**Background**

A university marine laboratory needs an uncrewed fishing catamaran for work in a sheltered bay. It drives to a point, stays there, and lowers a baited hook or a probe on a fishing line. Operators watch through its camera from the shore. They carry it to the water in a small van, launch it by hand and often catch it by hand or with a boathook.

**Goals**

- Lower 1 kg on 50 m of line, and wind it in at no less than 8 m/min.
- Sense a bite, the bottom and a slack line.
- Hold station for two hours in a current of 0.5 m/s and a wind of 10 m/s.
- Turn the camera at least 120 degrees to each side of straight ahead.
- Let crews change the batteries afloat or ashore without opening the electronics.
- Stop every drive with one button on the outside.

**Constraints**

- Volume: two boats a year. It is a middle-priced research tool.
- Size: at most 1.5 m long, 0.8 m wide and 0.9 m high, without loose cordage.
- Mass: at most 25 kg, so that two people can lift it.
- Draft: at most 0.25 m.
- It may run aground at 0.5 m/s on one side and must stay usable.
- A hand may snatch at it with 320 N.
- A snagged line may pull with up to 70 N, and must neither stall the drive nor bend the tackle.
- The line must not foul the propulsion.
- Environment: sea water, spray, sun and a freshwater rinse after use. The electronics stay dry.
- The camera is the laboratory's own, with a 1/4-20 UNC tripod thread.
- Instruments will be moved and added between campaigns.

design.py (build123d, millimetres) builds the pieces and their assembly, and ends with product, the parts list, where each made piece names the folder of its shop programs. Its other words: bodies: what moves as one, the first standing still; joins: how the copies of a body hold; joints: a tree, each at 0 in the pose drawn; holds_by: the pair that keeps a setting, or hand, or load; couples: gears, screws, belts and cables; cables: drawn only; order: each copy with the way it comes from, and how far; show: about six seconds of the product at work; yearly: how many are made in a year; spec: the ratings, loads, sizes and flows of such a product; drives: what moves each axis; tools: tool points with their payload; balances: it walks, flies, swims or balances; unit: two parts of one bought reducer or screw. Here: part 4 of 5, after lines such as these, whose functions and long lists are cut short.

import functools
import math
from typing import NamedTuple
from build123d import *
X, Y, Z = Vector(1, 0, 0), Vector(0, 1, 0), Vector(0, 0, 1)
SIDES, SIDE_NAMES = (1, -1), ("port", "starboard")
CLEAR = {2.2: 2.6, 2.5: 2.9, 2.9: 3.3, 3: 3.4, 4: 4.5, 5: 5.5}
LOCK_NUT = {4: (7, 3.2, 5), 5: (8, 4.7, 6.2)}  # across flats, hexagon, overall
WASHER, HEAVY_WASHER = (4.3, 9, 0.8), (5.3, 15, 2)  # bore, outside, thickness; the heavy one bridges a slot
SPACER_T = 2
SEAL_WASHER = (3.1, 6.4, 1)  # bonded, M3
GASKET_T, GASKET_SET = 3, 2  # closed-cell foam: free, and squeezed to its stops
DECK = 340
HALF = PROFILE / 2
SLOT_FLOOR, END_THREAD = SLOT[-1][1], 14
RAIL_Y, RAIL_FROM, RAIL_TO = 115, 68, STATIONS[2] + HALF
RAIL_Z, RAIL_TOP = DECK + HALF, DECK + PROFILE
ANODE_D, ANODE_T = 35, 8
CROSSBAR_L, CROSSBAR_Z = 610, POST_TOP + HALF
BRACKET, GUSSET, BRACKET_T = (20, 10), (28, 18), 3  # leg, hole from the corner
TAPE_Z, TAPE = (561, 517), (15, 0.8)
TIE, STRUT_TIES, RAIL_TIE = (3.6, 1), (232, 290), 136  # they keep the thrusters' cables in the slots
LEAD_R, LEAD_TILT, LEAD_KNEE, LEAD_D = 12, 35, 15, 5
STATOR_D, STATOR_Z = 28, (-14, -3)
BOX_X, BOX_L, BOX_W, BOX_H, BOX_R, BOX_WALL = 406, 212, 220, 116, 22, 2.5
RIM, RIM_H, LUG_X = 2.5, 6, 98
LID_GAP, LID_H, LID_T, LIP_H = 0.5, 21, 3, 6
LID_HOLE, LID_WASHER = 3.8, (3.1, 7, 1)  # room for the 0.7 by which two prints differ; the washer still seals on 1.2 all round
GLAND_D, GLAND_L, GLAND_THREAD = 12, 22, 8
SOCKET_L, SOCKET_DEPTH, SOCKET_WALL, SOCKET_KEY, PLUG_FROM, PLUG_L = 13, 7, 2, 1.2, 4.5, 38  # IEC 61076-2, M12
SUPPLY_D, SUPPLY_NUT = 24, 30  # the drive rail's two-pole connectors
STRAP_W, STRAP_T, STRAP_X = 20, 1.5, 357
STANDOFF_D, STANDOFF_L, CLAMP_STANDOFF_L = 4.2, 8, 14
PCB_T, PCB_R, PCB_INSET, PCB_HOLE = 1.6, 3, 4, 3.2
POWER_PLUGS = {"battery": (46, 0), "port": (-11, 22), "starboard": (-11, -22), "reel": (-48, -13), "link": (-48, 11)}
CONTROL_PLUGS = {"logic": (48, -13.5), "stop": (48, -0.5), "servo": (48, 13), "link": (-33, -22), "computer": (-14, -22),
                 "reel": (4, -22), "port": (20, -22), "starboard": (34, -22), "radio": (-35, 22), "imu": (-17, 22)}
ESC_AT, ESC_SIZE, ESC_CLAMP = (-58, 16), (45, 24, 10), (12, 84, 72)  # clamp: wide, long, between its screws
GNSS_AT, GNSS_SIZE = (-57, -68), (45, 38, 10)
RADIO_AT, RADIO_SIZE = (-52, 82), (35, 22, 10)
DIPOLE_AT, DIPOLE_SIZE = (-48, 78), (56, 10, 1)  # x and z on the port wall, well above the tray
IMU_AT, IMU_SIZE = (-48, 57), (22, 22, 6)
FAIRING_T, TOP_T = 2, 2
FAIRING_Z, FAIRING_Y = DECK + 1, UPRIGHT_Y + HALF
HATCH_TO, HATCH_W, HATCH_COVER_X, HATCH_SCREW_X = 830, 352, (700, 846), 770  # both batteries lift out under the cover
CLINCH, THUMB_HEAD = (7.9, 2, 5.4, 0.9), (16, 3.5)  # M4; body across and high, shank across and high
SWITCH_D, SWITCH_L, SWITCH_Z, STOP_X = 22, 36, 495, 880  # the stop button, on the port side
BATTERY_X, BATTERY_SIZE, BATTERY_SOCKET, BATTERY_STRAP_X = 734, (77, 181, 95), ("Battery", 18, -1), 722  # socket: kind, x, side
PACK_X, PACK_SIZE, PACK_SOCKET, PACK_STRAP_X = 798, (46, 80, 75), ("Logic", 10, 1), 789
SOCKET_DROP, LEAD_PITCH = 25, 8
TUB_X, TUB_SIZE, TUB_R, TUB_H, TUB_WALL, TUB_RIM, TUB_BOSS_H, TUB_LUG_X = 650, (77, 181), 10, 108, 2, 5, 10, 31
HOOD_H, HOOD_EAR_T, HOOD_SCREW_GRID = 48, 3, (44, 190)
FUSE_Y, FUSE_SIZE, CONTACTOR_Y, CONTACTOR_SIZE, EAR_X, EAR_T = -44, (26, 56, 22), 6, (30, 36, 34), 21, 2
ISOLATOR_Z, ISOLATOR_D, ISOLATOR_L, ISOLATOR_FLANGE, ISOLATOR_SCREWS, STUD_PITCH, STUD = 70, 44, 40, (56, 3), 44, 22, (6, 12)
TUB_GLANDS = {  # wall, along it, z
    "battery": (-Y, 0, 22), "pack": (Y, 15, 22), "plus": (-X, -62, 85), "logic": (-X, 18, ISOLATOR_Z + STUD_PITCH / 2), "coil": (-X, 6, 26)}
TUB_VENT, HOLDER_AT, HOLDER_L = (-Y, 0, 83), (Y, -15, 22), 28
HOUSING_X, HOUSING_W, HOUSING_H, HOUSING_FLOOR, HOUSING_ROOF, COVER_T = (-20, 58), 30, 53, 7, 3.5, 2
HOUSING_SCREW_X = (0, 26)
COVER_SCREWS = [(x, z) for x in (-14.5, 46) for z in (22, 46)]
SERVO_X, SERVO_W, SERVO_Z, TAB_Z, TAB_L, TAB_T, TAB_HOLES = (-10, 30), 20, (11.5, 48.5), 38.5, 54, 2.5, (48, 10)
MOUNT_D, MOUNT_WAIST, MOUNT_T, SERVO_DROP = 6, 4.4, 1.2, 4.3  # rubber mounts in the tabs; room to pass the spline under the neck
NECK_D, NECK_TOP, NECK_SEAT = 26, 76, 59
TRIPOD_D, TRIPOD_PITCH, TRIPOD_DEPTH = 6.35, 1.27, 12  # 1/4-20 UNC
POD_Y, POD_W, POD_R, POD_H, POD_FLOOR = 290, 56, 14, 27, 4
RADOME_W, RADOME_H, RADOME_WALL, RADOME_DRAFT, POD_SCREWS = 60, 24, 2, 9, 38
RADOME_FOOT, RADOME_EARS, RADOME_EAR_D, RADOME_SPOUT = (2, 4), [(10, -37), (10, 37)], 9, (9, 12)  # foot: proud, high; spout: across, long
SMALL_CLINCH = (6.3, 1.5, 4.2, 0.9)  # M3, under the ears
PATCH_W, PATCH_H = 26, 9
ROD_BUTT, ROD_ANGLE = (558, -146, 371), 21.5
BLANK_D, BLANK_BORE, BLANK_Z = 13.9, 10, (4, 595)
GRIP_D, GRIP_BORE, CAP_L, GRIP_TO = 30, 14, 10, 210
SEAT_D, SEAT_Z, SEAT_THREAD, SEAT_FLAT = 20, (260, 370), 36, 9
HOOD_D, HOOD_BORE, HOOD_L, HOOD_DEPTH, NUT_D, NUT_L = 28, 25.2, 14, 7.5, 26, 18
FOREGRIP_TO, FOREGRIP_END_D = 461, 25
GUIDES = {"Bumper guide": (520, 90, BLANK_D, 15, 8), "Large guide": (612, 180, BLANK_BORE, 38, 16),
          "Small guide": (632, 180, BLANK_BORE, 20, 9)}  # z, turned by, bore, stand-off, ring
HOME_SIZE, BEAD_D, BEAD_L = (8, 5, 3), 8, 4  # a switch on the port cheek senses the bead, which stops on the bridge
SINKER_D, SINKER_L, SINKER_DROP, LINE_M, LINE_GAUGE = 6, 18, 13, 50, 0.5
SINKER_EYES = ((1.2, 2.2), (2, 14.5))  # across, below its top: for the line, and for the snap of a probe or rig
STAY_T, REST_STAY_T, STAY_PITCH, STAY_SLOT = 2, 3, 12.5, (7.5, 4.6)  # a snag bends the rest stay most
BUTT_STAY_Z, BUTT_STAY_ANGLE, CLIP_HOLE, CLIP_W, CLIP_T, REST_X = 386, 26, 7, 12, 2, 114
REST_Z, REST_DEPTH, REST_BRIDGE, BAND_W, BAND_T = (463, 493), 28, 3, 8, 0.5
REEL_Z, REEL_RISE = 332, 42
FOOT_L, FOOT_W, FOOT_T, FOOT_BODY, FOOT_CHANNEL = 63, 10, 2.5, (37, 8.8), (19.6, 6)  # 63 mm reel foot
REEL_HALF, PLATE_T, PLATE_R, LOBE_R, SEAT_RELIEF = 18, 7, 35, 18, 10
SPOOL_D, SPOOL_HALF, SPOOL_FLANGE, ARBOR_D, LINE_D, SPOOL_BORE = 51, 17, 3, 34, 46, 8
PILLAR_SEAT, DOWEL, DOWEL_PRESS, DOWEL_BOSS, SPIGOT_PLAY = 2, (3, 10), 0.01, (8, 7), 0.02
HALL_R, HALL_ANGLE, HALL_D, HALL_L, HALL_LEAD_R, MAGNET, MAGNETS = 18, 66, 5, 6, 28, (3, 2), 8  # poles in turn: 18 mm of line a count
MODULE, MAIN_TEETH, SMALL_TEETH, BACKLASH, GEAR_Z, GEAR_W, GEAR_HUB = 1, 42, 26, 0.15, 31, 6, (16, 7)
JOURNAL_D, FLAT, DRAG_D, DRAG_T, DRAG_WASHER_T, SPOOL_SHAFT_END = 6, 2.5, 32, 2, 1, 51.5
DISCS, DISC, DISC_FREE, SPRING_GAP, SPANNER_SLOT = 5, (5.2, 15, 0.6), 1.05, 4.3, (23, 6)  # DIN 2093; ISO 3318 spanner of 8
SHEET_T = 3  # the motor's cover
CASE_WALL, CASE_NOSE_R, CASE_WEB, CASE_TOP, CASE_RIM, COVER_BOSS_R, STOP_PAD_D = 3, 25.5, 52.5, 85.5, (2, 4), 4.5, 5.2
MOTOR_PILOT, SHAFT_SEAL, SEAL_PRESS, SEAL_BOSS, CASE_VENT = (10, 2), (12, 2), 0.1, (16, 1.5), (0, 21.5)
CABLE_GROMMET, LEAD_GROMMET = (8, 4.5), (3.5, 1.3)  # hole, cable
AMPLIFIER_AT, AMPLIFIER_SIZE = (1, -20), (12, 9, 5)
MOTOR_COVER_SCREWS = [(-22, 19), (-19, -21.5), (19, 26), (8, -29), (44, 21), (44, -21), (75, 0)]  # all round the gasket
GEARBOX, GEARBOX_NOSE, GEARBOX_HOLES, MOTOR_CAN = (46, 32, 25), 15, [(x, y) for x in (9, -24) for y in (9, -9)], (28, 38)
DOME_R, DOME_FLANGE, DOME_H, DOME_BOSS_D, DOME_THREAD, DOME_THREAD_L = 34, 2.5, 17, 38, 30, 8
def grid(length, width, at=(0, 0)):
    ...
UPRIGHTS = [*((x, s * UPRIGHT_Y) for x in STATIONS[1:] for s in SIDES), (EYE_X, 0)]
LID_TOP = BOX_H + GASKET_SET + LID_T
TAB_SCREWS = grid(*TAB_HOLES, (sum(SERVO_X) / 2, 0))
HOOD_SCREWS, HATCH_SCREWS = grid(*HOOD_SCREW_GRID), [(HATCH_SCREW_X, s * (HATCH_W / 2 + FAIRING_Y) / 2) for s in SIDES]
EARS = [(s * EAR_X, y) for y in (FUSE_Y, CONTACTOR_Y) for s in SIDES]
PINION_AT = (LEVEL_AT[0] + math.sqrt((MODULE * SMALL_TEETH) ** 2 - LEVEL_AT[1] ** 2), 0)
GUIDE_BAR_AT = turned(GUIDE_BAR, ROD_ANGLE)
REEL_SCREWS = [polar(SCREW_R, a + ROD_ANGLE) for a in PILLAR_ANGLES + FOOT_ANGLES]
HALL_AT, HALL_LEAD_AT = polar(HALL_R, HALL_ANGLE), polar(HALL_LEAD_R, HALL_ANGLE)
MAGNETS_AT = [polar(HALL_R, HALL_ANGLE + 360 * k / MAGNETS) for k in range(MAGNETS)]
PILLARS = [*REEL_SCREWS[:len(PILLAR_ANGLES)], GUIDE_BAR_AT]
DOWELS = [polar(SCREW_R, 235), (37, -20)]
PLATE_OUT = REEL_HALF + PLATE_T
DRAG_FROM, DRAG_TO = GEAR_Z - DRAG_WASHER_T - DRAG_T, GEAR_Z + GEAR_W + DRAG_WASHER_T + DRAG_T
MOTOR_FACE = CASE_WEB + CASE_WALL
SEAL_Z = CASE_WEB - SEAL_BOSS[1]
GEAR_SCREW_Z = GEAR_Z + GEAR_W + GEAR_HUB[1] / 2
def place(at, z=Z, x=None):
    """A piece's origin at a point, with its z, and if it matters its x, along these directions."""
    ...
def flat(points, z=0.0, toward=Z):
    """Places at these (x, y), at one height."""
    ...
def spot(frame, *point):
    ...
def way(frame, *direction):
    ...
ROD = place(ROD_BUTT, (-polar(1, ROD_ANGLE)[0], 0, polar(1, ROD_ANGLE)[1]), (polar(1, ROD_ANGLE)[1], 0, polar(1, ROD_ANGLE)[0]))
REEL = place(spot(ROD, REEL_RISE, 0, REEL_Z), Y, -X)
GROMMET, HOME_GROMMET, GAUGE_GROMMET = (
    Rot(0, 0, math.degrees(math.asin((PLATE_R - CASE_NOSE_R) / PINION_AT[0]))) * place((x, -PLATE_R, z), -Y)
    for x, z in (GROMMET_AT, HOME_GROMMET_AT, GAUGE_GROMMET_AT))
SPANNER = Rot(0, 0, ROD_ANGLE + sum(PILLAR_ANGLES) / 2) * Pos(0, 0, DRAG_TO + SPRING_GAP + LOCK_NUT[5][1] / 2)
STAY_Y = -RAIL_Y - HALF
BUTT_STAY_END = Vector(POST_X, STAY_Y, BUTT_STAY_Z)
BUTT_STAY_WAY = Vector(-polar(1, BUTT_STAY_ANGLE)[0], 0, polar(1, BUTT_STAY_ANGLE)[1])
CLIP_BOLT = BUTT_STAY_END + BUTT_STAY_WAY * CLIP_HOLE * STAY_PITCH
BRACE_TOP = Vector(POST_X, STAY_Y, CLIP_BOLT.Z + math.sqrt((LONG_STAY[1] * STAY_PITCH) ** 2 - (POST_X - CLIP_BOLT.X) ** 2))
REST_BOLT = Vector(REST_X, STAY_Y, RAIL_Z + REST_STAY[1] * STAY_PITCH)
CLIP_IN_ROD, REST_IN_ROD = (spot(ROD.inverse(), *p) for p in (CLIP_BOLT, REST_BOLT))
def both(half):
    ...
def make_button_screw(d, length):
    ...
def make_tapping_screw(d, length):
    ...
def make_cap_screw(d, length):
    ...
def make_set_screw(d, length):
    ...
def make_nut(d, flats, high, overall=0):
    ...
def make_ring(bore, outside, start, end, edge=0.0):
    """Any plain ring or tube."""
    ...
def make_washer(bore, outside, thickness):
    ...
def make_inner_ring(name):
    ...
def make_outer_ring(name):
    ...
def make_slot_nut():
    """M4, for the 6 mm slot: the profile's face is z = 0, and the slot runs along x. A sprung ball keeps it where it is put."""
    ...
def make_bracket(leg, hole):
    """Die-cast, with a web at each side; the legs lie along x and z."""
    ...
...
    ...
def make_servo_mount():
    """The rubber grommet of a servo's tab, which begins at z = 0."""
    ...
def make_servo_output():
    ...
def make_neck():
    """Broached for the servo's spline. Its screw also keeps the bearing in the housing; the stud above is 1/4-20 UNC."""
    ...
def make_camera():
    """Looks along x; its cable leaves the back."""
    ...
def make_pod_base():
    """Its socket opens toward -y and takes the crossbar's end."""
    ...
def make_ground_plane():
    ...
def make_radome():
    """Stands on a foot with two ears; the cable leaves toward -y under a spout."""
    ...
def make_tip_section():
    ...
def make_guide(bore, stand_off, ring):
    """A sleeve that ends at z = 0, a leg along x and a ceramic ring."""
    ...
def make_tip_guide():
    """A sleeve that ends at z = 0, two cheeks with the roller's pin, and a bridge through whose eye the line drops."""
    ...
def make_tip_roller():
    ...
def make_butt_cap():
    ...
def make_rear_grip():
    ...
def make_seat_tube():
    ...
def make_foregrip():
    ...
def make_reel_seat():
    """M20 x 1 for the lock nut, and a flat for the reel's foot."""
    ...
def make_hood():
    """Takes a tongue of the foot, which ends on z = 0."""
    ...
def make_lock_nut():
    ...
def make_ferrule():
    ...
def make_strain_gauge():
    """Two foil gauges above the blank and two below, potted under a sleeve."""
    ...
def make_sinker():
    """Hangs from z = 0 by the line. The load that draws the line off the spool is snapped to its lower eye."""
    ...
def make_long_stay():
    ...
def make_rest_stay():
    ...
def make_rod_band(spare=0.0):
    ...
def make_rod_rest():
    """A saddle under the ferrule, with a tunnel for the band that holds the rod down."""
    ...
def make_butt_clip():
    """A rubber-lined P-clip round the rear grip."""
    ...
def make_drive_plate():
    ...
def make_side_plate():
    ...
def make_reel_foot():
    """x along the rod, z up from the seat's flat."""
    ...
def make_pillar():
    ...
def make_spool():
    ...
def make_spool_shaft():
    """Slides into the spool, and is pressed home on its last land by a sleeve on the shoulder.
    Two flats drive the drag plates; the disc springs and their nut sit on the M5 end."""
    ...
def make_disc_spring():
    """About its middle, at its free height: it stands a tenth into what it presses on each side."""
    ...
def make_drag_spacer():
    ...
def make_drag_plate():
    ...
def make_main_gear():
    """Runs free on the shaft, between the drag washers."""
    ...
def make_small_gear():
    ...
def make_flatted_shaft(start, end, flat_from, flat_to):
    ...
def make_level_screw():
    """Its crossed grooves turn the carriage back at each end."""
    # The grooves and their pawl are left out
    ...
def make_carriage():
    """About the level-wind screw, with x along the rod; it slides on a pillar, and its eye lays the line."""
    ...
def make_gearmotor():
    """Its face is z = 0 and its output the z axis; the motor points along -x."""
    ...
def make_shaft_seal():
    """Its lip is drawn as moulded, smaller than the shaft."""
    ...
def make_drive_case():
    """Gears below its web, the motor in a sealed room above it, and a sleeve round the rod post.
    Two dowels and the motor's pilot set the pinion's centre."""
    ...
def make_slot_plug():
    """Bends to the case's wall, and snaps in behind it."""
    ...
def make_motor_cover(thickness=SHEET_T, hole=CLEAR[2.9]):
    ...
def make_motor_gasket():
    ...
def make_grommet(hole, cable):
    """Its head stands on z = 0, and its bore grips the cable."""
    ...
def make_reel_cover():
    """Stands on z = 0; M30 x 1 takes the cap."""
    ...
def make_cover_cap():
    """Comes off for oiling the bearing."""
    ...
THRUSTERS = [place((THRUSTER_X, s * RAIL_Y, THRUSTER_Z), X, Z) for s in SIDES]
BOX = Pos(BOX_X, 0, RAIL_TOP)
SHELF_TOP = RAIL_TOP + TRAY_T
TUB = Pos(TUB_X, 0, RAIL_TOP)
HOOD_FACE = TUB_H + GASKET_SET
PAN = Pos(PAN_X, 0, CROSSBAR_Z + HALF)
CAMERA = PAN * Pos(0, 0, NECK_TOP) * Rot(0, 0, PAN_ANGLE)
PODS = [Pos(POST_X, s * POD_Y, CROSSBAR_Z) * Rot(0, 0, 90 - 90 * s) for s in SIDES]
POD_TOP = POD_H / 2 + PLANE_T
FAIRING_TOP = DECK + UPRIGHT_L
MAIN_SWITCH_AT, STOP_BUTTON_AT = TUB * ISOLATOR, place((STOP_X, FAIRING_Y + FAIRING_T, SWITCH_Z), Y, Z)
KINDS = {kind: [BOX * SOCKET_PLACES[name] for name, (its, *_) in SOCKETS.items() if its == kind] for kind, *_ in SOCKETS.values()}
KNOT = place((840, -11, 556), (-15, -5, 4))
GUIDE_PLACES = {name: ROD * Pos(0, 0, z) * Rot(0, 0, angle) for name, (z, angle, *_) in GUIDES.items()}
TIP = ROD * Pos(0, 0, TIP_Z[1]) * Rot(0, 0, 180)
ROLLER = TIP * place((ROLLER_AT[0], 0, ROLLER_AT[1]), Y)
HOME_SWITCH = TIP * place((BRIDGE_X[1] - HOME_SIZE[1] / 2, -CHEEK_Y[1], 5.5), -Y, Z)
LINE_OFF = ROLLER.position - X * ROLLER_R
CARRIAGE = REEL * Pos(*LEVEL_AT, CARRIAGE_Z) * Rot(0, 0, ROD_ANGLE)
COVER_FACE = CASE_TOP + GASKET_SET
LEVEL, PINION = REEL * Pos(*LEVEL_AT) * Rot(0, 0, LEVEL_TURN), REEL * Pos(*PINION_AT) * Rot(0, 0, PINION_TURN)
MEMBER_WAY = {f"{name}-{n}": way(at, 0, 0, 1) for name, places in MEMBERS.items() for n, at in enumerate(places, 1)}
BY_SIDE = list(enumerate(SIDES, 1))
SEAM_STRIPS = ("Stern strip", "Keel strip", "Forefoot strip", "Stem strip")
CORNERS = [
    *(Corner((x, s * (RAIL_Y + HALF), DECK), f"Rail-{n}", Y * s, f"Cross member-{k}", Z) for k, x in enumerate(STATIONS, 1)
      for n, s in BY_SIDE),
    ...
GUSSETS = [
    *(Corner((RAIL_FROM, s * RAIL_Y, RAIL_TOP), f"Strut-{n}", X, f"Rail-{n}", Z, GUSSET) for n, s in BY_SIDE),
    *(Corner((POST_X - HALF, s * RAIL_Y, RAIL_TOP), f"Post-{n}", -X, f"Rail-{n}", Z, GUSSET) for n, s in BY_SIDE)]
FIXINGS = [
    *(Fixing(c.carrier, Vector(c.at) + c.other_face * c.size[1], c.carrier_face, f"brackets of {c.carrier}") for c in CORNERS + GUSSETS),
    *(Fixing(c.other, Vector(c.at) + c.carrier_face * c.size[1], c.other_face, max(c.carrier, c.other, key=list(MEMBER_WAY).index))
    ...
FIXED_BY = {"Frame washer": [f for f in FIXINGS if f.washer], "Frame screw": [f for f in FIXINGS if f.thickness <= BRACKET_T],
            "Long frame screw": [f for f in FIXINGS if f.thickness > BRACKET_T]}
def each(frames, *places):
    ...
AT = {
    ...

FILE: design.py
    "Main switch": [MAIN_SWITCH_AT], "Switch knob": [MAIN_SWITCH_AT],
    "Gland": [TUB * tub_wall(*at) for at in TUB_GLANDS.values()], "Switch box vent": [TUB * tub_wall(*TUB_VENT)],
    "Logic fuse": [TUB * tub_wall(*HOLDER_AT)], "Switch box nut": each(each([TUB], *TUB_HOLES), place((0, 0, -TUB_WALL), -Z, Y)),
    "Switch box screw": [*each([TUB], *flat(EARS, TUB_BOSS_H + EAR_T)),
                         *each([MAIN_SWITCH_AT], *flat(grid(ISOLATOR_SCREWS, ISOLATOR_SCREWS), ISOLATOR_FLANGE[1])),
                         *each([TUB], *flat(HOOD_SCREWS, HOOD_FACE + HOOD_EAR_T))],
    "Port panel": [place((FAIRING_MID[0], FAIRING_Y + FAIRING_T, FAIRING_MID[1]), -Y, X)],
    "Starboard panel": [place((FAIRING_MID[0], -FAIRING_Y, FAIRING_MID[1]), -Y, X)],
    "Front panel": [place((RAIL_TO, 0, FAIRING_MID[1]), X, Y)], "Top panel": [Pos(0, 0, FAIRING_TOP)],
    "Top screw": flat(UPRIGHTS[:-1], FAIRING_TOP + TOP_T), "Eye bolt": flat(UPRIGHTS[-1:], FAIRING_TOP + TOP_T), "Rope knot": [KNOT],
    "Hatch cover": [Pos(sum(HATCH_COVER_X) / 2, 0, FAIRING_TOP + TOP_T)], "Hatch nut": flat(HATCH_SCREWS, FAIRING_TOP, -Z),
    "Hatch screw": flat(HATCH_SCREWS, FAIRING_TOP + TOP_T + FAIRING_T),
    "Stop button": [STOP_BUTTON_AT], "Stop knob": [STOP_BUTTON_AT], "Switch nut": [STOP_BUTTON_AT * place((0, 0, -FAIRING_T), -Z)],

    **dict.fromkeys(("Pan housing", "Servo", "Servo output", "Neck"), [PAN]),
    "Pan cover": [PAN * place((sum(HOUSING_X) / 2, COVER_T - HOUSING_W / 2, HOUSING_H / 2), -Y, X)],
    "Pan cover screw": [PAN * place((x, -HOUSING_W / 2, z), -Y) for x, z in COVER_SCREWS],
    "Servo mount": each([PAN], *flat(TAB_SCREWS, TAB_Z)), "Servo screw": each([PAN], *flat(TAB_SCREWS, TAB_Z - MOUNT_T, -Z)),
    "Housing insert": each([PAN], *flat([(x, 0) for x in HOUSING_SCREW_X], 0, -Z)),
    "Housing screw": each([PAN], *flat([(x, 0) for x in HOUSING_SCREW_X], -HALF - SLOT_FLOOR, -Z)),
    "Pan bearing": [PAN * Pos(0, 0, HOUSING_H)], "Pan bearing inner": [PAN * Pos(0, 0, HOUSING_H)],
    "Neck screw": [PAN * Pos(0, 0, NECK_SEAT)], "Camera stud": [CAMERA * Pos(0, 0, 7)], "Camera": [CAMERA],
    "Pod base": PODS, "Ground plane": each(PODS, Pos(0, 0, POD_H / 2)), "Radome": each(PODS, Pos(0, 0, POD_TOP)),
    "Antenna": each(PODS, Pos(0, 0, POD_TOP)), "Ear nut": each(PODS, *flat(RADOME_EARS, POD_H / 2, -Z)),
    "Ear screw": each(PODS, *flat(RADOME_EARS, POD_TOP + RADOME_FOOT[1])),
    "Radome screw": each(PODS, *flat(grid(POD_SCREWS, POD_SCREWS), POD_H / 2 - POD_FLOOR, -Z)),
    "Pod screw": each(PODS, place((0, CROSSBAR_L / 2 - POD_Y + POD_FLOOR, 0), Y)),

    **dict.fromkeys(("Rod blank", "Tip section", "Butt cap", "Rear grip", "Seat tube", "Reel seat", "Foregrip", "Rod rest"), [ROD]),
    "Strain gauge": [ROD], "Gauge amplifier": [REEL * Pos(*AMPLIFIER_AT, MOTOR_FACE)],
    **{name: [at] for name, at in GUIDE_PLACES.items()},
    "Tip guide": [TIP], "Tip roller": [ROLLER], "Home switch": [HOME_SWITCH], "Stop bead": [Pos(LINE_OFF - Z * SINKER_DROP)],
    "Hood": [ROD * place((0, 0, REEL_Z + s * FOOT_L / 2), Z * s, X) for s in SIDES],
    "Lock nut": [ROD * Pos(0, 0, REEL_Z - FOOT_L / 2 - HOOD_L + HOOD_DEPTH - NUT_L)],
    "Ferrule": [ROD * Pos(0, 0, FOREGRIP_TO)], "Sinker": [Pos(LINE_OFF - Z * SINKER_DROP)],
    "Long stay": [place(BUTT_STAY_END, -Y, BUTT_STAY_WAY), place(CLIP_BOLT - Y * STAY_T, -Y, BRACE_TOP - CLIP_BOLT)],
    "Rest stay": [place((REST_X, STAY_Y, RAIL_Z), -Y, Z)],
    "Rest insert": [place(REST_BOLT - Y * REST_STAY_T, Y)], "Rest screw": [place(REST_BOLT, Y)],
    "Rod band": [ROD * Pos(0, 0, sum(REST_Z) / 2)],
    "Butt clip": [ROD * Pos(0, 0, CLIP_IN_ROD.Z)], "Clip screw": [place(CLIP_BOLT - Y * (2 * STAY_T + CLIP_T), -Y)],
    "Clip nut": [place(CLIP_BOLT, Y)],

    **dict.fromkeys(("Spool", "Spool shaft", "Line pack", "Drag spacer", "Drive case"), [REEL]),
    "Reel foot": [ROD * place((SEAT_FLAT, 0, REEL_Z), X, Z)],
    "Drive plate": [REEL * Pos(0, 0, REEL_HALF)], "Side plate": [REEL * Pos(0, 0, -REEL_HALF)],
    "Pillar": each([REEL], *flat(PILLARS)), "Dowel": each([REEL], *flat(DOWELS, PLATE_OUT - DOWEL[1] / 2)),
    **dict.fromkeys(("Reel bearing", "Reel bearing inner"), each([REEL, LEVEL], *(place((0, 0, s * REEL_HALF), Z * s, X) for s in SIDES))),
    "Bar screw": [REEL * place((*GUIDE_BAR_AT, s * PLATE_OUT), Z * s) for s in SIDES],
    "Reel cover": [REEL * place((0, 0, -PLATE_OUT), -Z, X)], "Cover cap": [REEL * place((0, 0, -PLATE_OUT - DOME_H), -Z, X)],
    "Reel cover screw": each([REEL], *flat(REEL_SCREWS, -PLATE_OUT - DOME_FLANGE, -Z)),

    "Case washer": each([REEL], *flat(REEL_SCREWS, MOTOR_FACE)),
    "Case screw": each([REEL], *flat(REEL_SCREWS, MOTOR_FACE + SEAL_WASHER[2])),
    "Counter magnet": each([REEL], *flat(MAGNETS_AT, SPOOL_HALF - MAGNET[1])), "Hall sensor": [REEL * Pos(*HALL_AT, REEL_HALF + 0.5)],
    "Drag plate": [REEL * Pos(0, 0, z) for z in (DRAG_FROM, DRAG_TO - DRAG_T)],
    "Drag washer": [REEL * Pos(0, 0, z) for z in (GEAR_Z - DRAG_WASHER_T, GEAR_Z + GEAR_W)],
    "Main gear": [REEL * Pos(0, 0, GEAR_Z) * Rot(0, 0, ROD_ANGLE)],
    "Drag spring": [REEL * place((0, 0, DRAG_TO + SPRING_GAP * (k + 0.5) / DISCS), Z * (-1) ** k) for k in range(DISCS)],
    "Drag nut": [REEL * Pos(0, 0, DRAG_TO + SPRING_GAP)],
    "Level screw": [LEVEL], "Line carriage": [CARRIAGE],
    "Small gear": each([LEVEL, PINION], Pos(0, 0, GEAR_Z)),
    "Gear screw": each([LEVEL, PINION], radial(0, FLAT + 5, GEAR_SCREW_Z)),
    "Reel motor": [REEL * Pos(*PINION_AT, MOTOR_FACE)], "Reel motor shaft": [PINION],
    "Motor screw": each([REEL * Pos(*PINION_AT)], *flat(GEARBOX_HOLES, CASE_WEB, -Z)),
    "Motor gasket": [REEL * Pos(0, 0, COVER_FACE - GASKET_T)], "Motor cover": [REEL * Pos(0, 0, COVER_FACE)],
    "Motor cover screw": each([REEL], *flat(MOTOR_COVER_SCREWS, COVER_FACE + SHEET_T)),
    "Grommet": [REEL * GROMMET], "Lead grommet": [REEL * Pos(*HALL_LEAD_AT, MOTOR_FACE), REEL * HOME_GROMMET, REEL * GAUGE_GROMMET],
    "Shaft seal": [REEL * Pos(*PINION_AT, SEAL_Z)], "Slot plug": [REEL * SPANNER],
    "Case vent": [REEL * Pos(*CASE_VENT, COVER_FACE + SHEET_T)], "Case vent nut": [REEL * place((*CASE_VENT, COVER_FACE), -Z, X)],
}


def make_long_strap():
    foot, skirt = BOX_L / 2 - 3, BOX_L / 2 + RIM + LID_GAP + BOX_WALL
    forward = [(foot, 3, 3), (skirt - 0.2, LID_TOP - LID_H + 0.2, 0.3), (skirt - 5, LID_TOP - 5, 5)]
    return make_strap(*forward, *[(-x, z, r) for x, z, r in forward[::-1]])


def make_cross_strap():
    """Passes under both rails and over the long strap, the lid and the rod's rear grip."""
    rail, lid, top = RAIL_Y + HALF - 1, BOX_W / 2 + RIM + LID_GAP + BOX_WALL - 5, RAIL_TOP + LID_TOP
    rod = ROD_BUTT[2] + (ROD_BUTT[0] - STRAP_X) * math.tan(math.radians(ROD_ANGLE))
    return make_strap((-rail, DECK + 1, 1), (rail, DECK + 1, 1), (rail, RAIL_TOP - 1, 1), (lid, top - 5, 5),
                      *[(s * STRAP_W / 2, top + STRAP_T - 0.5, 0.5) for s in SIDES],
                      (-lid, top - 5, 5), *[(ROD_BUTT[1], rod + s * 5.1, GRIP_D / 2) for s in SIDES])


def copies_of(piece, name):
    return [at * piece for at in AT[name]]


if __name__ == "__main__":
    assembly = Compound(children=[
        *copies_of(make_left_skin(), "Left skin"),  # Left skin
        *copies_of(make_right_skin(), "Right skin"),  # Right skin
        *copies_of(make_middle_slab(), "Middle slab"),  # Middle slab
        *copies_of(make_side_slab(), "Side slab"),  # Side slab
        *copies_of(make_hard_point(), "Hard point"),  # Hard point
        *copies_of(make_cleat(), "Cleat"),  # Cleat
        *copies_of(make_stern_strip(), "Stern strip"),  # Stern strip
        *copies_of(make_keel_strip(), "Keel strip"),  # Keel strip
        *copies_of(make_forefoot_strip(), "Forefoot strip"),  # Forefoot strip
        *copies_of(make_stem_strip(), "Stem strip"),  # Stem strip
        *copies_of(make_deck_strip(), "Deck strip"),  # Deck strip
        *copies_of(make_vent(), "Hull vent"),  # Hull vent
        *copies_of(make_nut(GLAND_D, 17, 5), "Hull vent nut"),  # Hull vent nut
        *copies_of(make_drain_bush(), "Drain bush"),  # Drain bush
        *copies_of(make_drain_bung(), "Drain bung"),  # Drain bung
        *copies_of(make_cross_member(), "Cross member"),  # Cross member
        *copies_of(make_rail(), "Rail"),  # Rail
        *copies_of(make_strut(), "Strut"),  # Strut
        *copies_of(make_strut_plate(), "Strut plate"),  # Strut plate
        *copies_of(make_skid(), "Skid"),  # Skid
        *copies_of(make_tie_bar(), "Tie bar"),  # Tie bar
        *copies_of(make_button_screw(5, 16), "Tie bar screw"),  # Tie bar screw
        *copies_of(make_button_screw(5, 20), "Anode screw"),  # Anode screw
        *copies_of(make_ring(CLEAR[5], ANODE_D, 0, ANODE_T, 1), "Anode"),  # Anode
        *copies_of(make_nut(5, *LOCK_NUT[5]), "Anode nut"),  # Anode nut
        *copies_of(make_eye_bar(), "Eye bar"),  # Eye bar
        *copies_of(make_post(), "Post"),  # Post
        *copies_of(make_button_screw(5, 50), "Post screw"),  # Post screw
        *copies_of(make_mast_brace(), "Mast brace"),  # Mast brace
        *copies_of(make_rod_post(), "Rod post"),  # Rod post
        *copies_of(make_upright(), "Upright"),  # Upright
        *copies_of(make_crossbar(), "Crossbar"),  # Crossbar
        *copies_of(make_camera_arm(), "Camera arm"),  # Camera arm
        *copies_of(make_deck_fitting(), "Deck fitting"),  # Deck fitting
        *copies_of(make_button_screw(5, 35), "Deck screw"),  # Deck screw
        *copies_of(make_button_screw(5, 16), "Fitting screw"),  # Fitting screw
        *copies_of(make_button_screw(5, 30), "Strut screw"),  # Strut screw
        *copies_of(make_ring(5.3, 15, 0, SPACER_T), "Spacer washer"),  # Spacer washer
        *copies_of(make_bracket(*BRACKET), "Corner bracket"),  # Corner bracket
        *copies_of(make_bracket(*GUSSET), "Gusset"),  # Gusset
        *copies_of(make_slot_nut(), "Slot nut"),  # Slot nut
        *copies_of(make_button_screw(4, 8), "Frame screw"),  # Frame screw
        *copies_of(make_button_screw(4, 10), "Long frame screw"),  # Long frame screw
        *copies_of(make_washer(*WASHER), "Frame washer"),  # Frame washer
        *copies_of(make_washer(*HEAVY_WASHER), "Strut washer"),  # Strut washer
        *copies_of(make_wrap(*TIE), "Cable tie"),  # Cable tie
        *copies_of(make_plate_tie(), "Plate tie"),  # Plate tie
        *copies_of(make_wrap(*TAPE), "Cable tape"),  # Cable tape
        *copies_of(make_wrap(*TIE), "Mast tie"),  # Mast tie
        *copies_of(make_adapter(), "Adapter"),  # Adapter
        *copies_of(make_nozzle(), "Nozzle"),  # Nozzle
        *copies_of(make_stator_base(), "Stator base"),  # Stator base
        *copies_of(make_nose_cone(), "Nose cone"),  # Nose cone
        *copies_of(make_tail_cone(), "Tail cone"),  # Tail cone
        *copies_of(make_left_propeller(), "Left propeller"),  # Left propeller
        *copies_of(make_right_propeller(), "Right propeller"),  # Right propeller
        *copies_of(make_stator(), "Stator"),  # Stator
        *copies_of(make_rotor(), "Rotor"),  # Rotor
        *copies_of(make_propeller_shaft(), "Propeller shaft"),  # Propeller shaft
        *copies_of(make_bush(), "Bush"),  # Bush
        *copies_of(make_collar(), "Collar"),  # Collar
        *copies_of(make_set_screw(3, 4), "Collar screw"),  # Collar screw
        *copies_of(make_button_screw(3, 6), "Propeller screw"),  # Propeller screw
        *copies_of(make_tapping_screw(2.9, 9.5), "Arm screw"),  # Arm screw
        *copies_of(make_tapping_screw(2.9, 16), "Cone screw"),  # Cone screw
        *copies_of(make_ring(3, 4, -5, 0), "Pad insert"),  # Pad insert
        *copies_of(make_button_screw(3, 10), "Pad screw"),  # Pad screw
        *copies_of(make_box(), "Box"),  # Box
        *copies_of(make_lid(), "Lid"),  # Lid
        *copies_of(make_lid_gasket(), "Lid gasket"),  # Lid gasket
        *copies_of(make_ring(3, 4, -5, 0), "Lid insert"),  # Lid insert
        *copies_of(make_washer(*LID_WASHER), "Lid washer"),  # Lid washer
        *copies_of(make_button_screw(3, 8), "Lid screw"),  # Lid screw
        *copies_of(make_socket("Supply"), "Supply socket"),  # Supply socket
        *copies_of(make_plug("Supply"), "Supply plug"),  # Supply plug
        *copies_of(make_socket("Power"), "Power socket"),  # Power socket
        *copies_of(make_plug("Power"), "Power plug"),  # Power plug
        *copies_of(make_socket("Logic"), "Logic socket"),  # Logic socket
        *copies_of(make_plug("Logic"), "Logic plug"),  # Logic plug
        *copies_of(make_socket("Reel"), "Reel socket"),  # Reel socket
        *copies_of(make_plug("Reel"), "Reel plug"),  # Reel plug
        *copies_of(make_socket("Signal"), "Signal socket"),  # Signal socket
        *copies_of(make_plug("Signal"), "Signal plug"),  # Signal plug
        *copies_of(make_socket_cap(), "Socket cap"),  # Socket cap
        *copies_of(make_socket("Servo"), "Servo socket"),  # Servo socket
        *copies_of(make_plug("Servo"), "Servo plug"),  # Servo plug
        *copies_of(make_socket("Stop"), "Stop socket"),  # Stop socket
        *copies_of(make_plug("Stop"), "Stop plug"),  # Stop plug
        *copies_of(make_socket("Aerial"), "Aerial socket"),  # Aerial socket
        *copies_of(make_plug("Aerial"), "Aerial plug"),  # Aerial plug
        *copies_of(make_vent(), "Vent"),  # Vent
        *copies_of(make_nut(GLAND_D, 17, 5), "Gland nut"),  # Gland nut
        *copies_of(make_nut(SUPPLY_D, SUPPLY_NUT, 5), "Supply nut"),  # Supply nut
        *copies_of(make_tray(), "Tray"),  # Tray
        *copies_of(make_ring(3, 4, -5, 0), "Tray insert"),  # Tray insert
        *copies_of(make_button_screw(3, 6), "Tray screw"),  # Tray screw
        *copies_of(make_ring(3, STANDOFF_D, 0, STANDOFF_L), "Board standoff"),  # Board standoff
        *copies_of(make_ring(2.5, STANDOFF_D, 0, STANDOFF_L), "Computer standoff"),  # Computer standoff
        *copies_of(make_ring(3, STANDOFF_D, 0, CLAMP_STANDOFF_L), "Clamp standoff"),  # Clamp standoff
        *copies_of(make_button_screw(3, 6), "Board screw"),  # Board screw
        *copies_of(make_button_screw(2.5, 6), "Computer screw"),  # Computer screw
        *copies_of(make_power_board(), "Power board"),  # Power board
        *copies_of(make_control_board(), "Control board"),  # Control board
        *copies_of(make_computer(), "Computer"),  # Computer
        *copies_of(make_module(*ESC_SIZE), "Speed controller"),  # Speed controller
        *copies_of(make_controller_clamp(), "Controller clamp"),  # Controller clamp
        *copies_of(make_plate(ESC_CLAMP[0], 2 * ESC_AT[1] + ESC_SIZE[1], 1, GASKET_T), "Clamp pad"),  # Clamp pad
        *copies_of(make_module(*GNSS_SIZE), "Satellite receiver"),  # Satellite receiver
        *copies_of(make_module(*RADIO_SIZE), "Radio receiver"),  # Radio receiver
        *copies_of(make_plate(*DIPOLE_SIZE[:2], 2, DIPOLE_SIZE[2]), "Radio aerial"),  # Radio aerial
        *copies_of(make_module(*IMU_SIZE), "Inertial unit"),  # Inertial unit
        *copies_of(make_long_strap(), "Long strap"),  # Long strap
        *copies_of(make_cross_strap(), "Cross strap"),  # Cross strap
        *copies_of(make_battery_shelf(), "Battery shelf"),  # Battery shelf
        *copies_of(make_battery(BATTERY_SIZE, BATTERY_SOCKET), "Drive battery"),  # Drive battery
        *copies_of(make_battery(PACK_SIZE, PACK_SOCKET), "Logic battery"),  # Logic battery
        *copies_of(make_plug(BATTERY_SOCKET[0]), "Battery plug"),  # Battery plug
        *copies_of(make_plug(PACK_SOCKET[0]), "Pack plug"),  # Pack plug
        *copies_of(make_strap(*corners(BATTERY_SIZE[1] / 2, RAIL_TOP, SHELF_TOP + BATTERY_SIZE[2])), "Battery strap"),  # Battery strap
        *copies_of(make_strap(*corners(PACK_SIZE[1] / 2, RAIL_TOP, SHELF_TOP + PACK_SIZE[2])), "Pack strap"),  # Pack strap
        *copies_of(make_switch_box(), "Switch box"),  # Switch box
        *copies_of(make_switch_hood(), "Switch hood"),  # Switch hood
        *copies_of(make_hood_gasket(), "Hood gasket"),  # Hood gasket
        *copies_of(make_gland(), "Gland"),  # Gland
        *copies_of(make_vent(), "Switch box vent"),  # Switch box vent
        *copies_of(make_fuse_holder(), "Logic fuse"),  # Logic fuse
        *copies_of(make_nut(GLAND_D, 17, 5), "Switch box nut"),  # Switch box nut
        *copies_of(make_eared_unit(*FUSE_SIZE), "Main fuse"),  # Main fuse
        *copies_of(make_eared_unit(*CONTACTOR_SIZE), "Contactor"),  # Contactor
        *copies_of(make_tapping_screw(2.9, 9.5), "Switch box screw"),  # Switch box screw
        *copies_of(make_port_panel(), "Port panel"),  # Port panel
        *copies_of(make_starboard_panel(), "Starboard panel"),  # Starboard panel
        *copies_of(make_front_panel(), "Front panel"),  # Front panel
        *copies_of(make_top_panel(), "Top panel"),  # Top panel
        *copies_of(make_button_screw(5, 12), "Top screw"),  # Top screw
        *copies_of(make_eye_bolt(), "Eye bolt"),  # Eye bolt
        *copies_of(make_knot(), "Rope knot"),  # Rope knot
        *copies_of(make_hatch_cover(), "Hatch cover"),  # Hatch cover
        *copies_of(make_clinch_nut(4, *CLINCH), "Hatch nut"),  # Hatch nut
        *copies_of(make_thumb_screw(), "Hatch screw"),  # Hatch screw
        *copies_of(make_main_switch(), "Main switch"),  # Main switch
        *copies_of(make_switch_knob(), "Switch knob"),  # Switch knob
        *copies_of(make_stop_button(), "Stop button"),  # Stop button
        *copies_of(make_stop_knob(), "Stop knob"),  # Stop knob
        *copies_of(make_nut(SWITCH_D, 27, 5), "Switch nut"),  # Switch nut
        *copies_of(make_pan_housing(), "Pan housing"),  # Pan housing
        *copies_of(make_pan_cover(), "Pan cover"),  # Pan cover
        *copies_of(make_tapping_screw(2.2, 6.5), "Pan cover screw"),  # Pan cover screw
        *copies_of(make_servo(), "Servo"),  # Servo
        *copies_of(make_servo_output(), "Servo output"),  # Servo output
        *copies_of(make_servo_mount(), "Servo mount"),  # Servo mount
        *copies_of(make_tapping_screw(2.9, 13), "Servo screw"),  # Servo screw
        *copies_of(make_ring(4, 5, -6, 0), "Housing insert"),  # Housing insert
        *copies_of(make_button_screw(4, 20), "Housing screw"),  # Housing screw
        *copies_of(make_outer_ring("6801"), "Pan bearing"),  # Pan bearing
        *copies_of(make_inner_ring("6801"), "Pan bearing inner"),  # Pan bearing inner
        *copies_of(make_neck(), "Neck"),  # Neck
        *copies_of(make_cap_screw(2.5, 10), "Neck screw"),  # Neck screw
        *copies_of(make_set_screw(TRIPOD_D, 16), "Camera stud"),  # Camera stud
        *copies_of(make_camera(), "Camera"),  # Camera
        *copies_of(make_pod_base(), "Pod base"),  # Pod base
        *copies_of(make_ground_plane(), "Ground plane"),  # Ground plane
        *copies_of(make_radome(), "Radome"),  # Radome
        *copies_of(make_module(PATCH_W, PATCH_W, PATCH_H), "Antenna"),  # Antenna
        *copies_of(make_tapping_screw(2.9, 13), "Radome screw"),  # Radome screw
        *copies_of(make_clinch_nut(3, *SMALL_CLINCH), "Ear nut"),  # Ear nut
        *copies_of(make_button_screw(3, 8), "Ear screw"),  # Ear screw
        *copies_of(make_button_screw(5, 16), "Pod screw"),  # Pod screw
        *copies_of(make_ring(BLANK_BORE, BLANK_D, *BLANK_Z), "Rod blank"),  # Rod blank
        *copies_of(make_tip_section(), "Tip section"),  # Tip section
        *copies_of(make_guide(*GUIDES["Bumper guide"][2:]), "Bumper guide"),  # Bumper guide
        *copies_of(make_guide(*GUIDES["Large guide"][2:]), "Large guide"),  # Large guide
        *copies_of(make_guide(*GUIDES["Small guide"][2:]), "Small guide"),  # Small guide
        *copies_of(make_tip_guide(), "Tip guide"),  # Tip guide
        *copies_of(make_tip_roller(), "Tip roller"),  # Tip roller
        *copies_of(make_module(*HOME_SIZE), "Home switch"),  # Home switch
        *copies_of(make_butt_cap(), "Butt cap"),  # Butt cap
        *copies_of(make_rear_grip(), "Rear grip"),  # Rear grip
        *copies_of(make_seat_tube(), "Seat tube"),  # Seat tube
        *copies_of(make_reel_seat(), "Reel seat"),  # Reel seat
        *copies_of(make_hood(), "Hood"),  # Hood
        *copies_of(make_lock_nut(), "Lock nut"),  # Lock nut
        *copies_of(make_foregrip(), "Foregrip"),  # Foregrip
        *copies_of(make_ferrule(), "Ferrule"),  # Ferrule
        *copies_of(make_strain_gauge(), "Strain gauge"),  # Strain gauge
        *copies_of(make_module(*AMPLIFIER_SIZE), "Gauge amplifier"),  # Gauge amplifier
        *copies_of(make_sinker(), "Sinker"),  # Sinker
        *copies_of(make_ring(SINKER_EYES[0][0], BEAD_D, 0, BEAD_L, 0.8), "Stop bead"),  # Stop bead
        *copies_of(make_long_stay(), "Long stay"),  # Long stay
        *copies_of(make_rest_stay(), "Rest stay"),  # Rest stay
        *copies_of(make_rod_rest(), "Rod rest"),  # Rod rest
        *copies_of(make_ring(4, 5, -6, 0), "Rest insert"),  # Rest insert
        *copies_of(make_button_screw(4, 8), "Rest screw"),  # Rest screw
        *copies_of(make_rod_band(), "Rod band"),  # Rod band
        *copies_of(make_butt_clip(), "Butt clip"),  # Butt clip
        *copies_of(make_button_screw(4, 12), "Clip screw"),  # Clip screw
        *copies_of(make_nut(4, *LOCK_NUT[4]), "Clip nut"),  # Clip nut
        *copies_of(make_reel_foot(), "Reel foot"),  # Reel foot
        *copies_of(make_drive_plate(), "Drive plate"),  # Drive plate
        *copies_of(make_side_plate(), "Side plate"),  # Side plate
        *copies_of(make_pillar(), "Pillar"),  # Pillar
        *copies_of(make_button_screw(3, 12), "Bar screw"),  # Bar screw
        *copies_of(make_outer_ring("686"), "Reel bearing"),  # Reel bearing
        *copies_of(make_inner_ring("686"), "Reel bearing inner"),  # Reel bearing inner
        *copies_of(make_spool(), "Spool"),  # Spool
        *copies_of(make_spool_shaft(), "Spool shaft"),  # Spool shaft
        *copies_of(make_ring(ARBOR_D, LINE_D, *both(SPOOL_HALF - SPOOL_FLANGE)), "Line pack"),  # Line pack
        *copies_of(make_ring(0, MAGNET[0], 0, MAGNET[1], 0.2), "Counter magnet"),  # Counter magnet
        *copies_of(make_ring(0, HALL_D - 0.1, 0, HALL_L, 0.3), "Hall sensor"),  # Hall sensor
        *copies_of(make_drag_spacer(), "Drag spacer"),  # Drag spacer
        *copies_of(make_drag_plate(), "Drag plate"),  # Drag plate
        *copies_of(make_ring(JOURNAL_D + 0.2, DRAG_D, 0, DRAG_WASHER_T), "Drag washer"),  # Drag washer
        *copies_of(make_main_gear(), "Main gear"),  # Main gear
        *copies_of(make_disc_spring(), "Drag spring"),  # Drag spring
        *copies_of(make_nut(5, *LOCK_NUT[5]), "Drag nut"),  # Drag nut
        *copies_of(make_level_screw(), "Level screw"),  # Level screw
        *copies_of(make_carriage(), "Line carriage"),  # Line carriage
        *copies_of(make_small_gear(), "Small gear"),  # Small gear
        *copies_of(make_set_screw(3, 5), "Gear screw"),  # Gear screw
        *copies_of(make_gearmotor(), "Reel motor"),  # Reel motor
        *copies_of(make_flatted_shaft(GEAR_Z, MOTOR_FACE + 8, GEAR_Z, SEAL_Z - 3), "Reel motor shaft"),  # Reel motor shaft
        *copies_of(make_button_screw(3, 8), "Motor screw"),  # Motor screw
        *copies_of(make_drive_case(), "Drive case"),  # Drive case
        *copies_of(make_ring(0, DOWEL[0], 0, DOWEL[1], 0.3), "Dowel"),  # Dowel
        *copies_of(make_shaft_seal(), "Shaft seal"),  # Shaft seal
        *copies_of(make_slot_plug(), "Slot plug"),  # Slot plug
        *copies_of(make_washer(*SEAL_WASHER), "Case washer"),  # Case washer
        *copies_of(make_cap_screw(3, 45), "Case screw"),  # Case screw
        *copies_of(make_motor_gasket(), "Motor gasket"),  # Motor gasket
        *copies_of(make_motor_cover(), "Motor cover"),  # Motor cover
        *copies_of(make_vent(), "Case vent"),  # Case vent
        *copies_of(make_nut(GLAND_D, 17, 5), "Case vent nut"),  # Case vent nut
        *copies_of(make_tapping_screw(2.9, 13), "Motor cover screw"),  # Motor cover screw
        *copies_of(make_grommet(*LEAD_GROMMET), "Lead grommet"),  # Lead grommet
        *copies_of(make_grommet(*CABLE_GROMMET), "Grommet"),  # Grommet
        *copies_of(make_reel_cover(), "Reel cover"),  # Reel cover
        *copies_of(make_cover_cap(), "Cover cap"),  # Cover cap
        *copies_of(make_button_screw(3, 16), "Reel cover screw"),  # Reel cover screw
    ])


# ---------------------------------------------------------------- order of assembly

def named(name, *numbers):
    """These copies of a piece, or all of them."""
    return [f"{name}-{n}" for n in numbers or range(1, len(AT[name]) + 1)]


def put(copies, origin=Z, travel=40):
    return [{"put": copies, "from": tuple(origin), "travel": travel}]


def fit(name, *numbers, travel=40, sense=1):
    """Each copy comes along its own z axis; those that come the same way share a step."""
    steps = {}
    for copy in named(name, *numbers):
        origin = way(AT[name][int(copy.rpartition("-")[2]) - 1], 0, 0, sense)
        steps.setdefault(tuple(round(v, 6) + 0.0 for v in origin), []).append(copy)
    return [step for origin, copies in steps.items() for step in put(copies, origin, travel)]


def wind(*names):
    return [{"put": named(name), "in_place": "wound"} for name in names]


def aside(name, steps, origin=Z, travel=60):
    """Built on the bench, and then brought in as one."""
    return [{"group": name, "steps": steps}, *put([f"@{name}"], origin, travel)]


def share(n, count):
    """The numbers of the copies that belong to the port (1) or starboard (2) unit."""
    return range((n - 1) * count + 1, n * count + 1)


def screw_down(what):
    steps = []
    for name, fixings in FIXED_BY.items():
        if numbers := [n for n, f in enumerate(fixings, 1) if f.holds == what]:
            steps += fit(name, *numbers, travel=30)
    return steps

def member(copy, origin=Z, travel=60, bench=()):
    """A member is loaded with its slot nuts, brackets and what else it takes on the bench, stood in its place and screwed down."""
    nuts = [f"Slot nut-{n}" for n, f in enumerate(FIXINGS, 1) if f.member == copy]
    length = MEMBER_SIZES[copy.rpartition("-")[0].lower().replace(" ", "_")]["length"]
    brackets = [step for name, rows in (("Corner bracket", CORNERS), ("Gusset", GUSSETS))
                for n, c in enumerate(rows, 1) if c.carrier == copy for step in put(named(name, n), c.carrier_face, 20)]
    loaded = put([copy]) + (put(nuts, MEMBER_WAY[copy], length) if nuts else []) + brackets + screw_down(f"brackets of {copy}")
    return aside(copy.lower(), [*loaded, *bench], origin, travel) + screw_down(copy)


def strut_steps(n):
    """On the bench, where a straight driver reaches the plate's screws; they are tightened once the butt joint is drawn shut."""
    return [*member(f"Strut-{n}", -X), *fit("Strut washer", n), *fit("Strut screw", n),
            *put(named("Strut plate", n), Y), *screw_down(f"strut plate {n}")]


def hull_steps(n):
    """The port skin lies open and takes fittings, strips and core; the starboard one closes over the strips."""
    core = [*put(named("Middle slab", n)), *put(named("Side slab", 2 * n - 1), Y, 60), *put(named("Side slab", 2 * n), -Y, 60),
            *put(named("Hard point", *share(n, 3)))]
    seam = [*put(named(SEAM_STRIPS[-1], n)), *(step for name in SEAM_STRIPS[-2::-1] for step in put(named(name, n), Z, 10))]
    return [*put(named("Left skin", n)), *fit("Hull vent", n), *fit("Hull vent nut", n, travel=15), *fit("Drain bush", n),
            *aside(f"seam {n}", seam, -Y), *put(named("Deck strip", *share(n, 2)), -Y), *aside(f"core {n}", core, -Y, 150),
            *put(named("Right skin", n), -Y, 90), *put(named("Cleat", n)), *fit("Drain bung", n)]


def thruster_steps(n):
    rotor = [*put(named("Rotor", n)), *put(named("Propeller shaft", n), -X, 50), *put([PROPELLERS[n - 1]], -X),
             *fit("Propeller screw", *share(n, 2))]
    nozzle = [*put(named("Nozzle", n)), *fit("Pad insert", *share(n, 4)), *put(named("Tail cone", n), -X), *fit("Cone screw", 3 * n)]
    return [*put(named("Stator base", n)), *put(named("Stator", n), -X), *fit("Bush", *share(n, 2)), *aside(f"rotor {n}", rotor, -X),
            *put(named("Collar", n), X), *fit("Collar screw", n), *put(named("Nose cone", n), X), *fit("Cone screw", 3 * n - 2, 3 * n - 1),
            *aside(f"nozzle {n}", nozzle, -X, 70), *fit("Arm screw", *share(n, 4)), *put(named("Adapter", n)),
            *fit("Pad screw", *share(n, 4))]


def pod_steps(n):
    return [*put(named("Pod base", n)), *aside(f"ground plane {n}", [*put(named("Ground plane", n)), *fit("Ear nut", *share(n, 2))]),
            *put(named("Antenna", n)), *put(named("Radome", n)), *fit("Radome screw", *share(n, 4)), *fit("Ear screw", *share(n, 2))]


def bearing(name, n, origin):
    return put(named(name, n) + named(f"{name} inner", n), origin, 15)


PROPELLERS = ("Left propeller-1", "Right propeller-1")
TIPWARD, ABOVE = way(ROD, 0, 0, 1), way(ROD, 1, 0, 0)
# While the neck is pressed in, a block through the open side backs the bearing's inner ring.
PAN_STEPS = [*fit("Pan housing"), *fit("Housing insert"), *bearing("Pan bearing", 1, Z), *fit("Neck"),
             {"group": "servo", "steps": [*put(["Servo-1", "Servo output-1"]), *fit("Servo mount", travel=6)]},
             {"put": ["@servo"], "path": [(0, 0, -SERVO_DROP), (0, -40, 0)]}, *fit("Neck screw"), *fit("Servo screw", travel=50),
             *fit("Pan cover"), *fit("Pan cover screw"), *fit("Camera stud"), *fit("Camera")]
TRAY_STEPS = [*fit("Tray"), *(step for name in ("Board standoff", "Computer standoff", "Clamp standoff") for step in fit(name, sense=-1)),
              *(step for name in ("Power board", "Control board", "Computer", "Speed controller") for step in fit(name)),
              *aside("clamp", [*fit("Controller clamp"), *fit("Clamp pad", sense=-1)], Z, 30),
              *(step for name in ("Board screw", "Computer screw", "Satellite receiver", "Radio receiver", "Inertial unit")
                for step in fit(name))]
BOX_STEPS = [*fit("Box"), *fit("Tray insert", travel=130), *fit("Lid insert"), *(step for kind in KINDS for step in fit(f"{kind} socket")),
             *fit("Vent"), *fit("Gland nut", travel=30), *fit("Supply nut", travel=30), *fit("Radio aerial", travel=20),
             *aside("tray", TRAY_STEPS, Z, 130), *fit("Tray screw", travel=130)]
SWITCH_BOX_STEPS = [
    *fit("Switch box"), *fit("Gland"), *fit("Switch box vent"), *fit("Logic fuse"), *fit("Switch box nut", travel=30),
    *fit("Main fuse", travel=110), *fit("Contactor", travel=110), *fit("Switch box screw", *share(1, 4), travel=110),
    *put(["Main switch-1", "Switch knob-1"], Y, 60), *fit("Switch box screw", *share(2, 4)),
    *aside("hood", [*fit("Switch hood"), *fit("Hood gasket", sense=-1)], Z, 30), *fit("Switch box screw", *share(3, 4), travel=60)]
PORT_PANEL_STEPS = [*fit("Port panel"), *put(["Stop button-1", "Stop knob-1"], Y), *fit("Switch nut")]
# No pressing force passes through a bearing's balls. The outer bearings are pressed onto their shafts by the inner ring, the others into
# the drive plate by the outer ring. Each shaft is then pushed home by its end, while a tube through the hole behind the seat backs the
# inner ring. The side plate comes last, and slides over its two bearings by hand.
SPOOL_STEPS = [*fit("Spool"), *fit("Spool shaft", travel=70), *bearing("Reel bearing", 2, -Y), *fit("Counter magnet"), *wind("Line pack")]
LEVEL_WIND_STEPS = [*put(["Level screw-1", "Line carriage-1"]), *bearing("Reel bearing", 4, -Y)]
DRIVE_PLATE_STEPS = [*fit("Drive plate"), *bearing("Reel bearing", 1, -Y), *bearing("Reel bearing", 3, -Y), *fit("Hall sensor"),
                     *fit("Dowel")]
CASE_STEPS = [*fit("Drive case"), *fit("Grommet"), *fit("Lead grommet"), *fit("Gauge amplifier"),
              *put(["Reel motor-1", "Reel motor shaft-1"], Y, 60), *fit("Motor screw"), *fit("Shaft seal", sense=-1)]
REEL_STEPS = [
    *DRIVE_PLATE_STEPS, *aside("spool", SPOOL_STEPS, -Y), *aside("level wind", LEVEL_WIND_STEPS, -Y),
    *put(named("Pillar"), -Y, 60), *fit("Bar screw", 1), *put(named("Reel foot"), -Y), *put(named("Side plate"), -Y), *fit("Bar screw", 2),
    *fit("Reel cover"), *fit("Reel cover screw"), *fit("Cover cap"),
    *fit("Drag spacer"), *fit("Drag plate", 1), *fit("Drag washer", 1),
    *fit("Main gear"),
    *fit("Drag washer", 2), *fit("Drag plate", 2), *(step for disc in named("Drag spring") for step in put([disc], Y)), *fit("Drag nut"),
    *fit("Small gear", 1), *fit("Gear screw", 1, travel=6),
    *aside("drive case", [*CASE_STEPS, *fit("Small gear", 2, sense=-1), *fit("Gear screw", 2)], Y),
    *fit("Case washer"), *fit("Case screw", travel=80), *put(named("Slot plug"), way(REEL * SPANNER, 1, 0, 0), 15),
    *aside("motor cover", [*fit("Motor cover"), *fit("Case vent"), *fit("Case vent nut"), *fit("Motor gasket", sense=-1)], Y, 30),
    *fit("Motor cover screw")]
ROD_STEPS = [
    *fit("Rod blank"), *fit("Reel seat", travel=380, sense=-1), *fit("Hood", 1, travel=260), *fit("Foregrip", travel=240),
    *fit("Ferrule", travel=150), *fit("Strain gauge", travel=110),
    *fit("Bumper guide", travel=100), *fit("Tip section"), *fit("Large guide", travel=60), *fit("Small guide"),
    *put(["Tip guide-1", "Tip roller-1"], TIPWARD), *fit("Home switch"),
    {"group": "reel", "steps": REEL_STEPS}, {"put": ["@reel"], "path": [tuple(TIPWARD * -9), tuple(ABOVE * 60)]},
    *fit("Hood", 2, travel=320), *fit("Lock nut", travel=300, sense=-1), *fit("Seat tube", travel=270, sense=-1),
    *fit("Rear grip", travel=220, sense=-1),
    *fit("Butt clip", travel=140, sense=-1), *fit("Butt cap", sense=-1)]
FRAME_STEPS = [
    *(step for copy in named("Cross member") for step in member(copy)),
    *fit("Spacer washer", *range(1, 7)), *put(named("Deck fitting")), *fit("Deck screw", travel=50), *fit("Fitting screw"),
    *member("Rail-1", bench=strut_steps(1)), *member("Rail-2", bench=strut_steps(2)), *member("Eye bar-1", -Z),
    *member("Post-1"), *member("Post-2"), *fit("Mast brace"), *screw_down("mast brace"),
    *(step for name in ("Rod post", "Upright", "Crossbar") for copy in named(name) for step in member(copy)),
    *fit("Strut washer", 3, 4, 5), *fit("Strut screw", 3), *fit("Post screw", travel=60), *member("Camera arm-1", -X),
    *aside("tie bar", [*fit("Tie bar"), *fit("Anode screw"), *fit("Anode"), *fit("Anode nut")], -Z), *fit("Tie bar screw")]
SUPPLY_STEPS = [
    {"group": "switch box", "steps": SWITCH_BOX_STEPS}, {"put": ["@switch box"], "path": [(0, 0, 20), (60, 0, 0), (0, 0, 200)]},
    *screw_down("switch box"), *fit("Battery shelf"), *screw_down("shelf"),
    *(step for kind in KINDS for step in fit(f"{kind} plug", travel=15)), *fit("Socket cap", travel=15),
    *wind("Cable tape", "Mast tie")]
# The batteries go in last, through the hatch, as they do after each charge.
BATTERY_STEPS = [
    *fit("Drive battery", travel=170), *fit("Logic battery", travel=170), *wind("Battery strap", "Pack strap"),
    *fit("Battery plug", travel=15), *fit("Pack plug", travel=15), *fit("Hatch cover", travel=10), *fit("Hatch screw", travel=15)]
TACKLE_STEPS = [
    *fit("Long stay", 1), *fit("Rest stay"), *screw_down("stays"), *fit("Spacer washer", 7), *fit("Long stay", 2), *screw_down("brace"),
    *aside("rod rest", [*fit("Rod rest"), *fit("Rest insert")], -Y), *fit("Rest screw"),
    *aside("rod", ROD_STEPS, Z, 130), *screw_down("reel"), *fit("Clip screw"), *fit("Clip nut", travel=9),
    *wind("Rod band", "Cross strap"), *put(named("Stop bead"), -Z), *put(named("Sinker"), -Z)]
FAIRING_STEPS = [
    {"group": "port panel", "steps": PORT_PANEL_STEPS},
    *({"put": [panel], "path": [(0, 12 * s, 0), (0, 0, 12), (0, 160 * s, 0)]}
      for panel, s in zip(("@port panel", "Starboard panel-1"), SIDES)),
    *fit("Front panel"), *screw_down("fairing"),
    *aside("top panel", [*fit("Top panel"), *fit("Hatch nut")], Z, 30), *fit("Top screw"), *fit("Eye bolt")]
ORDER = [
    *aside("port hull", hull_steps(1)), *aside("starboard hull", hull_steps(2), -Y),
    *FRAME_STEPS,
    *aside("port thruster", thruster_steps(1), X), *aside("starboard thruster", thruster_steps(2), X), *screw_down("thrusters"),
    *(step for n, s in BY_SIDE for step in put(named("Skid", n), Y * s, 50)), *screw_down("skids"), *wind("Cable tie", "Plate tie"),
    *aside("port pod", pod_steps(1), Y), *aside("starboard pod", pod_steps(2), -Y), *fit("Pod screw"),
    *aside("pan head", PAN_STEPS), *fit("Housing screw"),
    *aside("box", BOX_STEPS, Z, 125), *screw_down("box"),
    *aside("lid", [*fit("Lid"), *fit("Lid gasket", sense=-1)], Z, 30), *fit("Lid washer"), *fit("Lid screw"), *wind("Long strap"),
    *SUPPLY_STEPS, *TACKLE_STEPS, *FAIRING_STEPS, *BATTERY_STEPS, {"put": named("Rope knot"), "in_place": "tied"}]


# ---------------------------------------------------------------- cables

def cable(d, finish, *corners, start="boat", end="boat", radius=40):
    """A cable along straight runs through these corners, each rounded as far as its runs allow."""
    points = [Vector(p) for p in corners]
    runs = [b - a for a, b in zip(points, points[1:])]
    bends = [0, *(math.tan(math.radians(a.get_angle(b)) / 2) for a, b in zip(runs, runs[1:])), 0]
    room = [run.length / (a + b + 1e-9) for run, a, b in zip(runs, bends, bends[1:])]
    through = [(points[0], runs[0])]
    for k in range(1, len(runs)):
        back = bends[k] * min(radius, room[k - 1], room[k])
        through += [(points[k] - runs[k - 1].normalized() * back, runs[k - 1]), (points[k] + runs[k].normalized() * back, runs[k])]
    through.append((points[-1], runs[-1]))
    through = [p for p, q in zip(through, through[1:]) if (p[0] - q[0]).length > 0.3] + through[-1:]
    bodies = [start, *["boat"] * (len(through) - 2), end]
    return {"d": d, "finish": finish, "through": [[body, tuple(p), tuple(v.normalized())] for body, (p, v) in zip(bodies, through)]}


def parted(d, finish, outside, socket, inside, runs=(18, 18), start="boat", radius=40, pole=0):
    """One lead outside the box as far as its plug, and one inside from the socket's back; runs: to the nearest corner of each."""
    along = lambda *zs: [spot(BOX * SOCKET_PLACES[socket], pole * LEAD_PITCH / 2, 0, z) for z in zs]
    return [cable(d, finish, *outside, *along(PLUG_L + runs[0], PLUG_L), start=start, radius=radius),
            cable(d, finish, *along(-GLAND_THREAD, -GLAND_THREAD - runs[1]), *inside, radius=radius)]


def gland(name, run=18):
    """Out through a gland of the switch box, to a corner so far beyond it."""
    return [spot(TUB * tub_wall(*TUB_GLANDS[name]), 0, 0, z) for z in (-GLAND_THREAD - 1, GLAND_L + 1, GLAND_L + run)]


def in_tub(*points):
    return [spot(TUB, *point) for point in points]


def stud(x, z, run):
    """From a stud of the main switch, on this side and at this height of it, and so far on."""
    return [spot(MAIN_SWITCH_AT, z * STUD_PITCH / 2, x * STUD_PITCH / 2, -ISOLATOR_L - STUD[1] - along) for along in (0, run)]


def down_to(name, point, high, z=PCB_T, n=1):
    """From this height above the deck straight down onto a point of a board or module."""
    end = spot(AT[name][n - 1], *point, z)
    return [Vector(end.X, end.Y, DECK + high), end]


def power_plug(name, high, shift=(0, 0)):
    return down_to("Power board", [a + b for a, b in zip(POWER_PLUGS[name], shift)], high)


def control_plug(name, high):
    return down_to("Control board", CONTROL_PLUGS[name], high)


def from_battery(plug, x, run):
    return [spot(plug, x, 0, PLUG_L + along) for along in (0, run)]


def to_stop_button(x, y):
    return [(STOP_X + x, y, SWITCH_Z), (STOP_X + x, FAIRING_Y + FAIRING_T - SWITCH_L, SWITCH_Z)]


def thruster_cable(n, s):
    """Out through the nose cone in the lee of the skid, and up the slots of strut and rail."""
    knee, y, slot = THRUSTERS[n - 1] * Pos(LEAD_R, 0, LEAD_KNEE), s * RAIL_Y, 2.8
    out = [spot(knee, 0, 0, z) for z in (STATOR_Z[1] - LEAD_KNEE, -5, 0)] + [spot(knee * Rot(0, LEAD_TILT, 0), 0, 0, z)
        for z in (5, 18, 42)]
    up = [(138, y, 140), (100, y, 162), (88, y, 186), (RAIL_FROM - slot, y, 208), (RAIL_FROM - slot, y, 305), (100, y, DECK + slot),
          (170, y, DECK + slot), (200, y, 325), (228, s * 80, 335)]
    return parted(LEAD_D, BLACK_CABLE, out + up, SIDE_NAMES[n - 1], down_to("Speed controller", (-17, 0), 70, ESC_SIZE[2], n), (18, 23),
                  radius=25)
